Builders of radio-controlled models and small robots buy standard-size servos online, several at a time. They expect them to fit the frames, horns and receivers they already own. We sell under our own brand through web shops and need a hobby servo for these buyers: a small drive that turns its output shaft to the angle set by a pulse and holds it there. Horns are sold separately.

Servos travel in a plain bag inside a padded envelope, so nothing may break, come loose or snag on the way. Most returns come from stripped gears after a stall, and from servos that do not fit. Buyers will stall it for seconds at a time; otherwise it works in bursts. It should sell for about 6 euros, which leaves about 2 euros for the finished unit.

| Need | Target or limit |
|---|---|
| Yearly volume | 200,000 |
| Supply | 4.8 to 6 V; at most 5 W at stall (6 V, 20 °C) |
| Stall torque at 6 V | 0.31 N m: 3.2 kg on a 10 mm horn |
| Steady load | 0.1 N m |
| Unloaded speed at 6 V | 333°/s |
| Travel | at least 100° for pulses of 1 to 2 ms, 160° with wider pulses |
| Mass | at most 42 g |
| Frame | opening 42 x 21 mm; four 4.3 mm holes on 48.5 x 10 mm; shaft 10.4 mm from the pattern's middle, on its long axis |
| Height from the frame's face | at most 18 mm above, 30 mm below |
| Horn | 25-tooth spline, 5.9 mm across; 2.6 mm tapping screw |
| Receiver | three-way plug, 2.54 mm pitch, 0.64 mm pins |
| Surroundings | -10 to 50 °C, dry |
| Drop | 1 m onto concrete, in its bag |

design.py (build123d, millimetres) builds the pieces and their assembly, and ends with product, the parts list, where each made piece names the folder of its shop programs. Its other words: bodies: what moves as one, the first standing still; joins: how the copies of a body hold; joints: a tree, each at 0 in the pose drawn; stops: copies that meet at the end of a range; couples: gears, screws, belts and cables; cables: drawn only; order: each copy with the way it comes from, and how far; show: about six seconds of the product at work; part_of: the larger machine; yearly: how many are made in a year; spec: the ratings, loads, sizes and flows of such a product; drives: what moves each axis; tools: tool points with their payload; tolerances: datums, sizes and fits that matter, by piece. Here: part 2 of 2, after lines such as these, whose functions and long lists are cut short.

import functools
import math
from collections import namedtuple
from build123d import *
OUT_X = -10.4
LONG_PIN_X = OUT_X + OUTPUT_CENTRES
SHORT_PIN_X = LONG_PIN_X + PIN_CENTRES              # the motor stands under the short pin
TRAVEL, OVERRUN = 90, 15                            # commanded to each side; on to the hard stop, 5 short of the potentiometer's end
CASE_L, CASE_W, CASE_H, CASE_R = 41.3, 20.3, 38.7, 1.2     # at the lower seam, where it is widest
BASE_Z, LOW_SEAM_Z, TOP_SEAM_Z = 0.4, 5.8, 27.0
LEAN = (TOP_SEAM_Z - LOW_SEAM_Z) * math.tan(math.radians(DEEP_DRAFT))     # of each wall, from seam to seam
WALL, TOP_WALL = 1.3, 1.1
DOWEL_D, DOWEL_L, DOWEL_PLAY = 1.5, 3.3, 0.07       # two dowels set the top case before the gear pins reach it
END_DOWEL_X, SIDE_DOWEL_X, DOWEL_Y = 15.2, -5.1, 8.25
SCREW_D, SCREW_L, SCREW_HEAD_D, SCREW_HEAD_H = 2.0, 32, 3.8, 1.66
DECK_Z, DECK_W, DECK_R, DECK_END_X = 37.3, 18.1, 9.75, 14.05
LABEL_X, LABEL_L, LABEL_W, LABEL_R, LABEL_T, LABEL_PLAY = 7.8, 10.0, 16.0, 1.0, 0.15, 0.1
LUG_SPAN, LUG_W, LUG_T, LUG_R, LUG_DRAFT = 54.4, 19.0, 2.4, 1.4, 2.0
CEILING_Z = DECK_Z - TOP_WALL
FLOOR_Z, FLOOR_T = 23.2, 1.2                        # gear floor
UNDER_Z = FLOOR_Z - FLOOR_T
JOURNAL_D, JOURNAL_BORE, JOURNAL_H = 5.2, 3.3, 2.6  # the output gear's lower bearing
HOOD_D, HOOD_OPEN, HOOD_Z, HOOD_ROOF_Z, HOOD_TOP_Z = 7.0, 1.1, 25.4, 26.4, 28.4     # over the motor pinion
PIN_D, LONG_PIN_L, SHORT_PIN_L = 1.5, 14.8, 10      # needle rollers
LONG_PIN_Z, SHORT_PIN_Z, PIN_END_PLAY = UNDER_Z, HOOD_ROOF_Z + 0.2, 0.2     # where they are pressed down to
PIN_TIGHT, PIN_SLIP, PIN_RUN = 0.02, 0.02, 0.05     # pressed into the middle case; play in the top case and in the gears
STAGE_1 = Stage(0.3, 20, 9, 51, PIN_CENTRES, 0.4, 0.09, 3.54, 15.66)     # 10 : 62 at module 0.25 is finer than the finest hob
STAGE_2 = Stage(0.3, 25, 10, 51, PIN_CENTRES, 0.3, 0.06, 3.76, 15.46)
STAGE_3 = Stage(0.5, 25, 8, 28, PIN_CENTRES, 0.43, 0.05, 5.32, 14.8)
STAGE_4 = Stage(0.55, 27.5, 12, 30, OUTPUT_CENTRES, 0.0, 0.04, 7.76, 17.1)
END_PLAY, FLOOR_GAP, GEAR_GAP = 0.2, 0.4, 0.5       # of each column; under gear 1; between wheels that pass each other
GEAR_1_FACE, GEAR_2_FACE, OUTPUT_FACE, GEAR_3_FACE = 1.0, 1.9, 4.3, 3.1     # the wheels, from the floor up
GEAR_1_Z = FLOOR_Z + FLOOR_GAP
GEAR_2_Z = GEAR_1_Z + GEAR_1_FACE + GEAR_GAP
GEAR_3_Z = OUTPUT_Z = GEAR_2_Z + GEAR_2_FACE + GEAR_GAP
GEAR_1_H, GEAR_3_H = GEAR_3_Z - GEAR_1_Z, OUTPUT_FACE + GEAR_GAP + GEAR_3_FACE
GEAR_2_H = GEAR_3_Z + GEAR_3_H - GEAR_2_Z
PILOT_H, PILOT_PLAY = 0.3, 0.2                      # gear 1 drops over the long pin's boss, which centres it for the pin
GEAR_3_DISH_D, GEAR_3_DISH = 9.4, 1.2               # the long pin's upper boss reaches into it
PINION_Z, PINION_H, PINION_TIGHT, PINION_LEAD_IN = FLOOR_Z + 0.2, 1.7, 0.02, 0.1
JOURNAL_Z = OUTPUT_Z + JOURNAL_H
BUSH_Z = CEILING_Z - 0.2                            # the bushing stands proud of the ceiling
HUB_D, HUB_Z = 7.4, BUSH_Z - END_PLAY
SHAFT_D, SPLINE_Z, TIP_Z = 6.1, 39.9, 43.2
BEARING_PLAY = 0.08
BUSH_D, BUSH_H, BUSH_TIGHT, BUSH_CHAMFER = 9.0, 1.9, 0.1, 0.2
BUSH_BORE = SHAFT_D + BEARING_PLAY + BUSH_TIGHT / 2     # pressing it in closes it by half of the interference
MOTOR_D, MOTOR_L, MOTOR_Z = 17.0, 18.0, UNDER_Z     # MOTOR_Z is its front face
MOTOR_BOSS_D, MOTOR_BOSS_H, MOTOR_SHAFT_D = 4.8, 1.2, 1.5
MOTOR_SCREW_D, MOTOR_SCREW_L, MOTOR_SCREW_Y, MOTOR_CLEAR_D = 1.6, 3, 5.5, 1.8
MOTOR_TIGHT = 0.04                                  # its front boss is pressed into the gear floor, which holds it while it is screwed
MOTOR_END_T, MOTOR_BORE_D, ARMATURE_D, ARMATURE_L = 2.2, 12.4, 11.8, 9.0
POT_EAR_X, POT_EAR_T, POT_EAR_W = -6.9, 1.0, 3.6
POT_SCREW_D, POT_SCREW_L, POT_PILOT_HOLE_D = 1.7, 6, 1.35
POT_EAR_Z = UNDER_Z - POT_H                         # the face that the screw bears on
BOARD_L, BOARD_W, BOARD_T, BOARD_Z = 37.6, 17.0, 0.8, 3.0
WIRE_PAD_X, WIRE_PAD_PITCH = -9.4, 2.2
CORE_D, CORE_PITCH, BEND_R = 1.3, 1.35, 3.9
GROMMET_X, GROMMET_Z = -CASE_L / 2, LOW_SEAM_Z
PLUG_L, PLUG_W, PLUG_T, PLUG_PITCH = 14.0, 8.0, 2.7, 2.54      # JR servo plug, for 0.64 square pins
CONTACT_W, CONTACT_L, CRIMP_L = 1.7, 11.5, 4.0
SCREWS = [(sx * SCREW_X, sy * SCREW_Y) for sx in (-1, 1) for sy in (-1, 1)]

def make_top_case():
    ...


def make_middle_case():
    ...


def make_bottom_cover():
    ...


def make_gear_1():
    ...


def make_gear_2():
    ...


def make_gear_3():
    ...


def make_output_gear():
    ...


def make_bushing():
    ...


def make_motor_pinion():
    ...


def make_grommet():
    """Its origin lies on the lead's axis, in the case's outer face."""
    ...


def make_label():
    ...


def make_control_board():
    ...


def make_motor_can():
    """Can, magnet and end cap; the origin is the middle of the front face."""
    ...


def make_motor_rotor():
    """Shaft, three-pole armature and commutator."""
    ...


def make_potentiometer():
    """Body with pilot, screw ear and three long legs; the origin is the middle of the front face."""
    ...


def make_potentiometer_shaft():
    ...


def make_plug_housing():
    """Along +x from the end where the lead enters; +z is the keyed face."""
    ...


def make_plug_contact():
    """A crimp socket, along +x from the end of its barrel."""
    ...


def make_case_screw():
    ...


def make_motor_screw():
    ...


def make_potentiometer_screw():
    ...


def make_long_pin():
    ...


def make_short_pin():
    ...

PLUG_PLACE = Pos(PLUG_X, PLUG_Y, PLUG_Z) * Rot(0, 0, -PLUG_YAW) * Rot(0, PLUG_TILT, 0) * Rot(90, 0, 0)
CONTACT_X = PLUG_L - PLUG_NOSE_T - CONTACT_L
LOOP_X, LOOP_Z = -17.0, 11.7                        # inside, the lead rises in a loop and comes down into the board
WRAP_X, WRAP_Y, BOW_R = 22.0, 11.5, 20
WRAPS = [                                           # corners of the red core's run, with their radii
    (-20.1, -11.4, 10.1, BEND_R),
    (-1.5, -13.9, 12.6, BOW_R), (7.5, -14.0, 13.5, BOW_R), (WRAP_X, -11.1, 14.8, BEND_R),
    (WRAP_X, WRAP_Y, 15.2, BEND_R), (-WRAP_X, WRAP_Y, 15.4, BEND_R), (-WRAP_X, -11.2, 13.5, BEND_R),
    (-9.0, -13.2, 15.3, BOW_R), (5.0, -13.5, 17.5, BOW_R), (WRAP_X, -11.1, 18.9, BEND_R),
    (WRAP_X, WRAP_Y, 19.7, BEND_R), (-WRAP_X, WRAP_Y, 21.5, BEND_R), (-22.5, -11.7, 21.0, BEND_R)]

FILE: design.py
def core_run(k):
    """Points and headings of one core: k is 1 for brown, 0 for red and -1 for orange."""
    pad_y, side = k * WIRE_PAD_PITCH, k * CORE_PITCH
    in_plug = lambda x, y, z=0: tuple((PLUG_PLACE * Pos(x, y, z)).position)
    corners = [(WIRE_PAD_X, pad_y, BOARD_Z + 0.2, 0), (WIRE_PAD_X, pad_y, LOOP_Z, BEND_R), (LOOP_X, side, GROMMET_Z, BEND_R),
               (-25.1 - 0.7 * k, side, GROMMET_Z, BEND_R), (-27.0 - 0.8 * k, -5.9 + 0.8 * k, 7.5 + side, BEND_R),     # the ribbon turns upright
               *[(x, y, z + side, r) for x, y, z, r in WRAPS],
               (*in_plug(-9, side - 0.4, -0.4), BOW_R), (*in_plug(-1.5, k * PLUG_PITCH), BEND_R),
               (*in_plug(CONTACT_X + CRIMP_L - 0.5, k * PLUG_PITCH), 0)]
    points = [Vector(c[:3]) for c in corners]
    ways = [(b - a).normalized() for a, b in zip(points, points[1:])]
    run = [(points[0], ways[0])]
    for point, before, after, corner in zip(points[1:], ways, ways[1:], corners[1:]):
        reach = corner[3] * math.tan(math.radians(before.get_angle(after)) / 2)
        run += [(point - before * reach, before), (point + after * reach, after)]
    run.append((points[-1], ways[-1]))
    return [["case", [round(v, 2) for v in p], [round(v, 3) for v in w]] for p, w in run]


if __name__ == "__main__":
    top_case, middle_case, bottom_cover = make_top_case(), make_middle_case(), make_bottom_cover()
    gear_1, gear_2, gear_3, output_gear = make_gear_1(), make_gear_2(), make_gear_3(), make_output_gear()
    bushing, motor_pinion, grommet, label = make_bushing(), make_motor_pinion(), make_grommet(), make_label()
    control_board, motor_can, motor_rotor = make_control_board(), make_motor_can(), make_motor_rotor()
    potentiometer, potentiometer_shaft = make_potentiometer(), make_potentiometer_shaft()
    plug_housing, plug_contact = make_plug_housing(), make_plug_contact()
    case_screw, motor_screw, potentiometer_screw = make_case_screw(), make_motor_screw(), make_potentiometer_screw()
    long_pin, short_pin = make_long_pin(), make_short_pin()
    assembly = Compound(children=[
        Location((0, 0, 0)) * middle_case,  # Middle case-1
        Location((0, 0, 0)) * top_case,  # Top case-1
        Location((0, 0, 0)) * bottom_cover,  # Bottom cover-1
        Location((OUT_X, 0, OUTPUT_Z)) * output_gear,  # Output gear-1
        Location((OUT_X, 0, BUSH_Z)) * bushing,  # Bushing-1
        Location((LONG_PIN_X, 0, GEAR_3_Z)) * gear_3,  # Gear 3-1
        Location((SHORT_PIN_X, 0, GEAR_2_Z)) * gear_2,  # Gear 2-1
        Location((LONG_PIN_X, 0, GEAR_1_Z)) * gear_1,  # Gear 1-1
        Location((LONG_PIN_X, 0, LONG_PIN_Z)) * long_pin,  # Long pin-1
        Location((SHORT_PIN_X, 0, SHORT_PIN_Z)) * short_pin,  # Short pin-1
        Location((SHORT_PIN_X, 0, PINION_Z)) * motor_pinion,  # Motor pinion-1
        Location((SHORT_PIN_X, 0, MOTOR_Z)) * motor_can,  # Motor can-1
        Location((SHORT_PIN_X, 0, MOTOR_Z)) * motor_rotor,  # Motor rotor-1
        *[Location((SHORT_PIN_X, s * MOTOR_SCREW_Y, FLOOR_Z)) * motor_screw for s in (1, -1)],  # Motor screw
        Location((OUT_X, 0, UNDER_Z)) * potentiometer,  # Potentiometer-1
        Location((OUT_X, 0, UNDER_Z)) * potentiometer_shaft,  # Potentiometer shaft-1
        Location((OUT_X + POT_EAR_X, 0, POT_EAR_Z), (180, 0, 0)) * potentiometer_screw,  # Potentiometer screw-1
        Location((0, 0, BOARD_Z)) * control_board,  # Control board-1
        Location((GROMMET_X, 0, GROMMET_Z)) * grommet,  # Grommet-1
        *[Location((x, y, SCREW_HEAD_H), (180, 0, 0)) * case_screw for x, y in SCREWS],  # Case screw
        Location((LABEL_X, 0, DECK_Z)) * label,  # Label-1
        PLUG_PLACE * plug_housing,  # Plug housing-1
        *[PLUG_PLACE * Pos(CONTACT_X, k * PLUG_PITCH, 0) * plug_contact for k in (1, 0, -1)],  # Plug contact
    ])

MOTOR = "brushed DC motor RF-020, 17 x 18, 6 V, 7 ohm, 16000 rpm, 2.6 mNm stall, CCW from the shaft end"
POT = "servo potentiometer 5 kohm, 10 mm, 220 degrees, linear to 2 %"
PLUG = "JR servo plug, 3-way, 2.54 mm, 6 V DC 3 A, with crimp sockets"
LISTED_TORQUE, STALL_TORQUE = 0.31, 0.37
HORN_R = 10                                         # the usual short horn, which is not supplied
PIN_PLACE, MOTOR_PLACE, FAR_PLACE = 0.11, 0.12, 0.13     # position zones from the long pin's socket: short pin, motor, output and dowels
SLOT_PLACE = 0.12                                   # of the short pin's slot in the top case
HEIGHT_PLACE = 0.07                                 # of each thrust face
ABOVE, BELOW = [0, 0, 1], [0, 0, -1]


def hinge(name, x):
    return {"name": name, "type": "hinge", "on": "case", "moves": name, "at": [x, 0, FLOOR_Z], "axis": [0, 0, 1]}


def mesh(follower, driver, stage, between):
    return {"follows": follower, "drive": driver, "ratio": -stage.wheel / stage.pinion, "between": between}


def fit(x, z, d, band=0.032, y=0, **more):
    return {"at": [x, y, z], "d": d, "size": [-band, band], **more}


def face(x, z):
    return {"at": [x, 0, z], "place": HEIGHT_PLACE}


def case_datums(socket_z, socket_d, second_bore):
    """The upper seam, the long pin's socket, and a second bore on the centre plane."""
    return [[0, -CASE_W / 2 + LEAN + TOP_WALL / 2, TOP_SEAM_Z], [LONG_PIN_X, socket_d / 2, socket_z], second_bore]


product = {
    "name": "Standard analog hobby servo with plastic gears",
    "yearly": 200000,
    "pieces": {
        "Top case": {"folder": "top_case", "material": "ABS", "finish": "black plastic"},
        "Middle case": {"folder": "middle_case", "material": "ABS", "finish": "black plastic"},
        "Bottom cover": {"folder": "bottom_cover", "material": "ABS", "finish": "black plastic"},
        "Output gear": {"folder": "output_gear", "material": "acetal (POM)", "finish": "white plastic"},
        "Gear 3": {"folder": "gear_3", "material": "PA6-GF30", "finish": "white plastic"},
        "Gear 2": {"folder": "gear_2", "material": "acetal (POM)", "finish": "white plastic"},
        "Gear 1": {"folder": "gear_1", "material": "PA6", "finish": "white plastic"},
        "Bushing": {"folder": "bushing", "material": "PA6", "finish": "white plastic"},
        "Motor pinion": {"folder": "motor_pinion", "material": "brass C360", "finish": "brass"},
        "Grommet": {"folder": "grommet", "material": "TPE", "finish": "black rubber"},
        "Label": {"folder": "label", "material": "PET", "finish": "#2f86e8 plastic"},
        "Control board": {"folder": "control_board", "material": "FR4", "finish": "green"},
        "Long pin": {"bought": f"hardened steel pin, needle roller {PIN_D}x{LONG_PIN_L}", "material": "bearing steel 100Cr6", "finish": "steel", "grams": 0.2},
        "Short pin": {"bought": f"hardened steel pin, needle roller {PIN_D}x{SHORT_PIN_L}", "material": "bearing steel 100Cr6", "finish": "steel", "grams": 0.15},
        "Case screw": {"bought": f"TAPPING {SCREW_D:g}x{SCREW_L}"},
        "Motor screw": {"bought": f"ISO7045 M{MOTOR_SCREW_D}x{MOTOR_SCREW_L}"},     # with a nylon locking patch, as liquid thread lock cracks ABS
        "Potentiometer screw": {"bought": f"TAPPING {POT_SCREW_D}x{POT_SCREW_L}"},
        "Motor can": {"bought": MOTOR, "material": "steel", "finish": "zinc steel", "grams": 10.5,     # its tabs stand in a plastic end cap
                      "threads": [{"male": False, "d": MOTOR_SCREW_D, "pitch": 0.35, "from": [0, s * MOTOR_SCREW_Y, 0],
                                   "to": [0, s * MOTOR_SCREW_Y, -MOTOR_END_T - 0.6]} for s in (1, -1)]},
        "Motor rotor": {"bought": MOTOR, "material": "steel", "finish": "steel", "grams": 5},
        "Potentiometer": {"bought": POT, "material": "PBT-GF30", "finish": "black plastic", "grams": 1.5},     # its legs are tinned brass
        "Potentiometer shaft": {"bought": POT, "material": "PBT-GF30", "finish": "black plastic", "grams": 0.3},
        "Plug housing": {"bought": PLUG, "material": "PA6", "finish": "black plastic", "grams": 0.2},
        "Plug contact": {"bought": PLUG, "material": "phosphor bronze", "finish": "brass", "grams": 0.08},
    },
    "bodies": {
        "case": ["Middle case-1"],
        "output": ["Output gear-1", "Potentiometer shaft-1"],
        "gear 3": ["Gear 3-1"],
        "gear 2": ["Gear 2-1"],
        "gear 1": ["Gear 1-1"],
        "rotor": ["Motor rotor-1", "Motor pinion-1"],
    },
    "joins": [
        ["Motor pinion-1", "Motor rotor-1", "press"],
        ["Long pin-1", "Middle case-1", "press"],
        ["Short pin-1", "Middle case-1", "press"],
        ["Motor can-1", "Middle case-1", "press"],
        ["Bushing-1", "Top case-1", "press"],
        ["Output gear-1", "Potentiometer shaft-1", "press"],     # pushed on by hand: only four crush ribs on the flats are tight
        ["Control board-1", "Motor can-1", "solder"],
        ["Control board-1", "Potentiometer-1", "solder"],
        ["Label-1", "Top case-1", "glue"],          # self-adhesive
    ],
    "joints": [
        {**hinge("output", OUT_X), "range": [-TRAVEL, TRAVEL]},
        hinge("gear 3", LONG_PIN_X), hinge("gear 2", SHORT_PIN_X), hinge("gear 1", LONG_PIN_X), hinge("rotor", SHORT_PIN_X),
    ],
    # The draft of tab and ribs lets the shaft turn half a degree further
    "stops": [{"joint": "output", "at": side * (TRAVEL + OVERRUN), "between": ["Output gear-1", "Top case-1"]} for side in (-1, 1)],
    "couples": [
        mesh("gear 3", "output", STAGE_4, ["Gear 3-1", "Output gear-1"]),
        mesh("gear 2", "gear 3", STAGE_3, ["Gear 2-1", "Gear 3-1"]),
        mesh("gear 1", "gear 2", STAGE_2, ["Gear 1-1", "Gear 2-1"]),
        mesh("rotor", "gear 1", STAGE_1, ["Motor pinion-1", "Gear 1-1"]),
    ],
    # With 0.4 ohm in bridge, lead and plug, at 60 % efficiency, the motor gives 0.30 N m and 304 deg/s at 4.8 V, 0.37 N m and 380 deg/s at 6 V.
    "drives": [{"joint": "output", "by": ["Motor can-1", "Motor rotor-1"], "rated": round(LISTED_TORQUE / 3, 3), "peak": STALL_TORQUE, "speed": 333, "brake": False}],
    "tools": [{"on": "Output gear-1", "at": [OUT_X, 0, TIP_Z], "payload_kg": 3.2}],     # held for seconds, near stall, on a 10 mm horn
    # Supply: 4.8 to 6 V from the receiver or battery, 2 mA idle, 0.81 A at stall and 1.6 A for a moment as it reverses;
    # red core to J1.2, brown back from J1.1.
    # Logic rail: 3.3 V, 2 mA, from the regulator U3.
    # Command: pulses on the orange core, J1.3, to the gates U1 and comparators U2; 1 to 2 ms turn it 56 degrees each way,
    # Motor: 7 ohm, on the MOSFET bridge Q1 to Q4 (4 A), its tabs soldered into the board at M1; plus on M1.1 turns the output counter-clockwise.
    # Potentiometer: 5 kohm across the logic rail, 0.66 mA, its legs soldered into the board at RV1; counter-clockwise is toward RV1.3.
    # As on all servos of this class there is no brake, fuse or stop button, and a stall of minutes overheats the motor.
    # Without pulses or supply the bridge is off.
    "cables": [{"d": CORE_D, "finish": finish, "through": core_run(k)}
               for k, finish in ((1, "#7a3029 plastic"), (0, "#e02a35 plastic"), (-1, "#fa7d2e plastic"))],
    # The gear train is built from above; then the servo is turned over once, and lies in a nest on its top case.
    "order": [
        {"put": ["Middle case-1"]},
        {"group": "motor", "steps": [{"put": ["Motor can-1", "Motor rotor-1"]}, {"put": ["Motor pinion-1"], "from": ABOVE, "travel": 5}]},
        {"put": ["@motor"], "from": BELOW, "travel": 28},     # it stands in a nest, and the case is pressed down on it
        {"put": ["Motor screw-1", "Motor screw-2"], "from": ABOVE, "travel": 12},
        {"put": ["Gear 1-1"], "path": [[0, 0, PILOT_H + 0.1], [-0.78, 0, 0], [0, 0, 12]]},     # slid under the hood's roof, and down over its boss
        {"put": ["Long pin-1", "Short pin-1"], "from": ABOVE, "travel": 16},
        {"put": ["Gear 2-1"], "from": ABOVE, "travel": 14},
        {"put": ["Output gear-1"], "from": ABOVE, "travel": 10},     # with the tab midway between the stops
        {"put": ["Gear 3-1"], "from": ABOVE, "travel": 16},     # then teeth, pins and journal are greased
        {"group": "top", "steps": [{"put": ["Top case-1"]}, {"put": ["Bushing-1"], "from": BELOW, "travel": 16}]},
        {"put": ["@top"], "from": ABOVE, "travel": 22},
        {"put": ["Label-1"], "from": ABOVE, "travel": 8},
        {"put": ["Potentiometer-1", "Potentiometer shaft-1"], "from": BELOW, "travel": 34},     # centred
        {"put": ["Potentiometer screw-1"], "from": BELOW, "travel": 24},
        {"put": ["Grommet-1"], "from": BELOW, "travel": 10},     # grommet, board and plug come joined by the lead
        {"put": ["Control board-1"], "from": BELOW, "travel": 6},     # soldered on its pillars; then neutral is trimmed at 1.5 ms
        {"put": ["Bottom cover-1"], "from": BELOW, "travel": 8},
        {"put": [f"Case screw-{n}" for n in range(1, 5)], "from": BELOW, "travel": 35},
        {"put": ["Plug housing-1", "Plug contact-1", "Plug contact-2", "Plug contact-3"], "from": [0, -1, 0], "travel": 10},     # as the lead is wound on
    ],
    "show": [{"move": {"output": TRAVEL}, "seconds": 1.2}, {"move": {"output": -TRAVEL}, "seconds": 2},
             {"move": {"output": TRAVEL / 2}, "seconds": 1.6}, {"move": {"output": 0}, "seconds": 1}],
    "part_of": "radio-controlled model or small robot, which supplies it through the plug",
    "spec": {"grams": 38, "volts": 6, "watts": 5, "size": [LUG_SPAN, None, TIP_Z], "celsius": [-10, 50],
             "loads": [{"joint": "output", "newton_metres": STALL_TORQUE},
                       {"on": "Output gear-1", "newtons": round(1000 * STALL_TORQUE / HORN_R), "way": [0, 1, 0], "at": [OUT_X, 0, TIP_Z]}]},     # the stall force on a 10 mm horn
    # Every mesh has one gear on the long pin, so both cases take their places from its socket, and each centre distance is one size.
    # The short pin and both dowels stand in slots, whose stated size is their width.
    "tolerances": {
        "Middle case": {"datums": case_datums(FLOOR_Z - 0.2, PIN_D - PIN_TIGHT, [SHORT_PIN_X, (PIN_D - PIN_TIGHT) / 2, HOOD_TOP_Z - 1]),
                        "features": [fit(LONG_PIN_X, FLOOR_Z - 0.2, PIN_D - PIN_TIGHT),
                                     fit(SHORT_PIN_X, HOOD_TOP_Z - 1, PIN_D - PIN_TIGHT, position=PIN_PLACE),
                                     fit(SHORT_PIN_X, FLOOR_Z - 0.5, MOTOR_BOSS_D - MOTOR_TIGHT, 0.038, position=MOTOR_PLACE),
                                     fit(OUT_X, JOURNAL_Z - 1, JOURNAL_D, 0.038, position=FAR_PLACE),
                                     fit(END_DOWEL_X, TOP_SEAM_Z - 1, DOWEL_D + DOWEL_PLAY, y=DOWEL_Y, position=FAR_PLACE),
                                     face(LONG_PIN_X - 1.3, GEAR_1_Z + PILOT_H), face(SHORT_PIN_X + 1.4, HOOD_TOP_Z), face(OUT_X + 2, JOURNAL_Z)]},
        "Top case": {"datums": case_datums(CEILING_Z, PIN_D + PIN_SLIP, [OUT_X, BUSH_D / 2, BUSH_Z + BUSH_H / 2]),
                     "features": [fit(LONG_PIN_X, CEILING_Z, PIN_D + PIN_SLIP),
                                  fit(SHORT_PIN_X, CEILING_Z, PIN_D + PIN_SLIP, position=SLOT_PLACE),
                                  fit(OUT_X, BUSH_Z + BUSH_H / 2, BUSH_D, 0.045, position=FAR_PLACE),
                                  fit(END_DOWEL_X, TOP_SEAM_Z - 1, DOWEL_D, y=DOWEL_Y, position=FAR_PLACE),
                                  fit(SIDE_DOWEL_X, TOP_SEAM_Z - 1, DOWEL_D, y=DOWEL_Y, position=FAR_PLACE),
                                  face(LONG_PIN_X + 1.4, GEAR_3_Z + GEAR_3_H - GEAR_3_DISH + END_PLAY),
                                  face(SHORT_PIN_X + 1.25, GEAR_2_Z + GEAR_2_H + END_PLAY), face(OUT_X + 3.9, BUSH_Z + BUSH_H)]},
        "Output gear": {"datums": [[2.3, 0, JOURNAL_H], [(JOURNAL_D + BEARING_PLAY) / 2, 0, 1]],
                        "features": [fit(0, 1, JOURNAL_D + BEARING_PLAY, 0.038), fit(0, BUSH_Z + 1 - OUTPUT_Z, SHAFT_D, 0.045),
                                     face(3.4, HUB_Z - OUTPUT_Z), face(6.6, OUTPUT_FACE)]},
        "Bushing": {"datums": [[-3.8, 0, BUSH_H]],
                    "features": [fit(0, BUSH_H / 2, BUSH_D + BUSH_TIGHT, 0.045), fit(0, BUSH_H / 2, BUSH_BORE, 0.045), face(-3.8, 0)]},
        "Gear 1": {"datums": [[1.3, 0, PILOT_H]], "features": [fit(0, GEAR_1_H / 2, PIN_D + PIN_RUN), face(1.3, GEAR_1_H), face(5, GEAR_1_FACE)]},
        "Gear 2": {"datums": [[1.4, 0, HOOD_TOP_Z - GEAR_2_Z]], "features": [fit(0, GEAR_2_H - 2, PIN_D + PIN_RUN), face(1.2, GEAR_2_H), face(6.5, 0)]},
        "Gear 3": {"datums": [[1.5, 0, 0]], "features": [fit(0, GEAR_3_H / 2, PIN_D + PIN_RUN), face(1.4, GEAR_3_H - GEAR_3_DISH), face(5, GEAR_3_H - GEAR_3_FACE)]},
    },
}
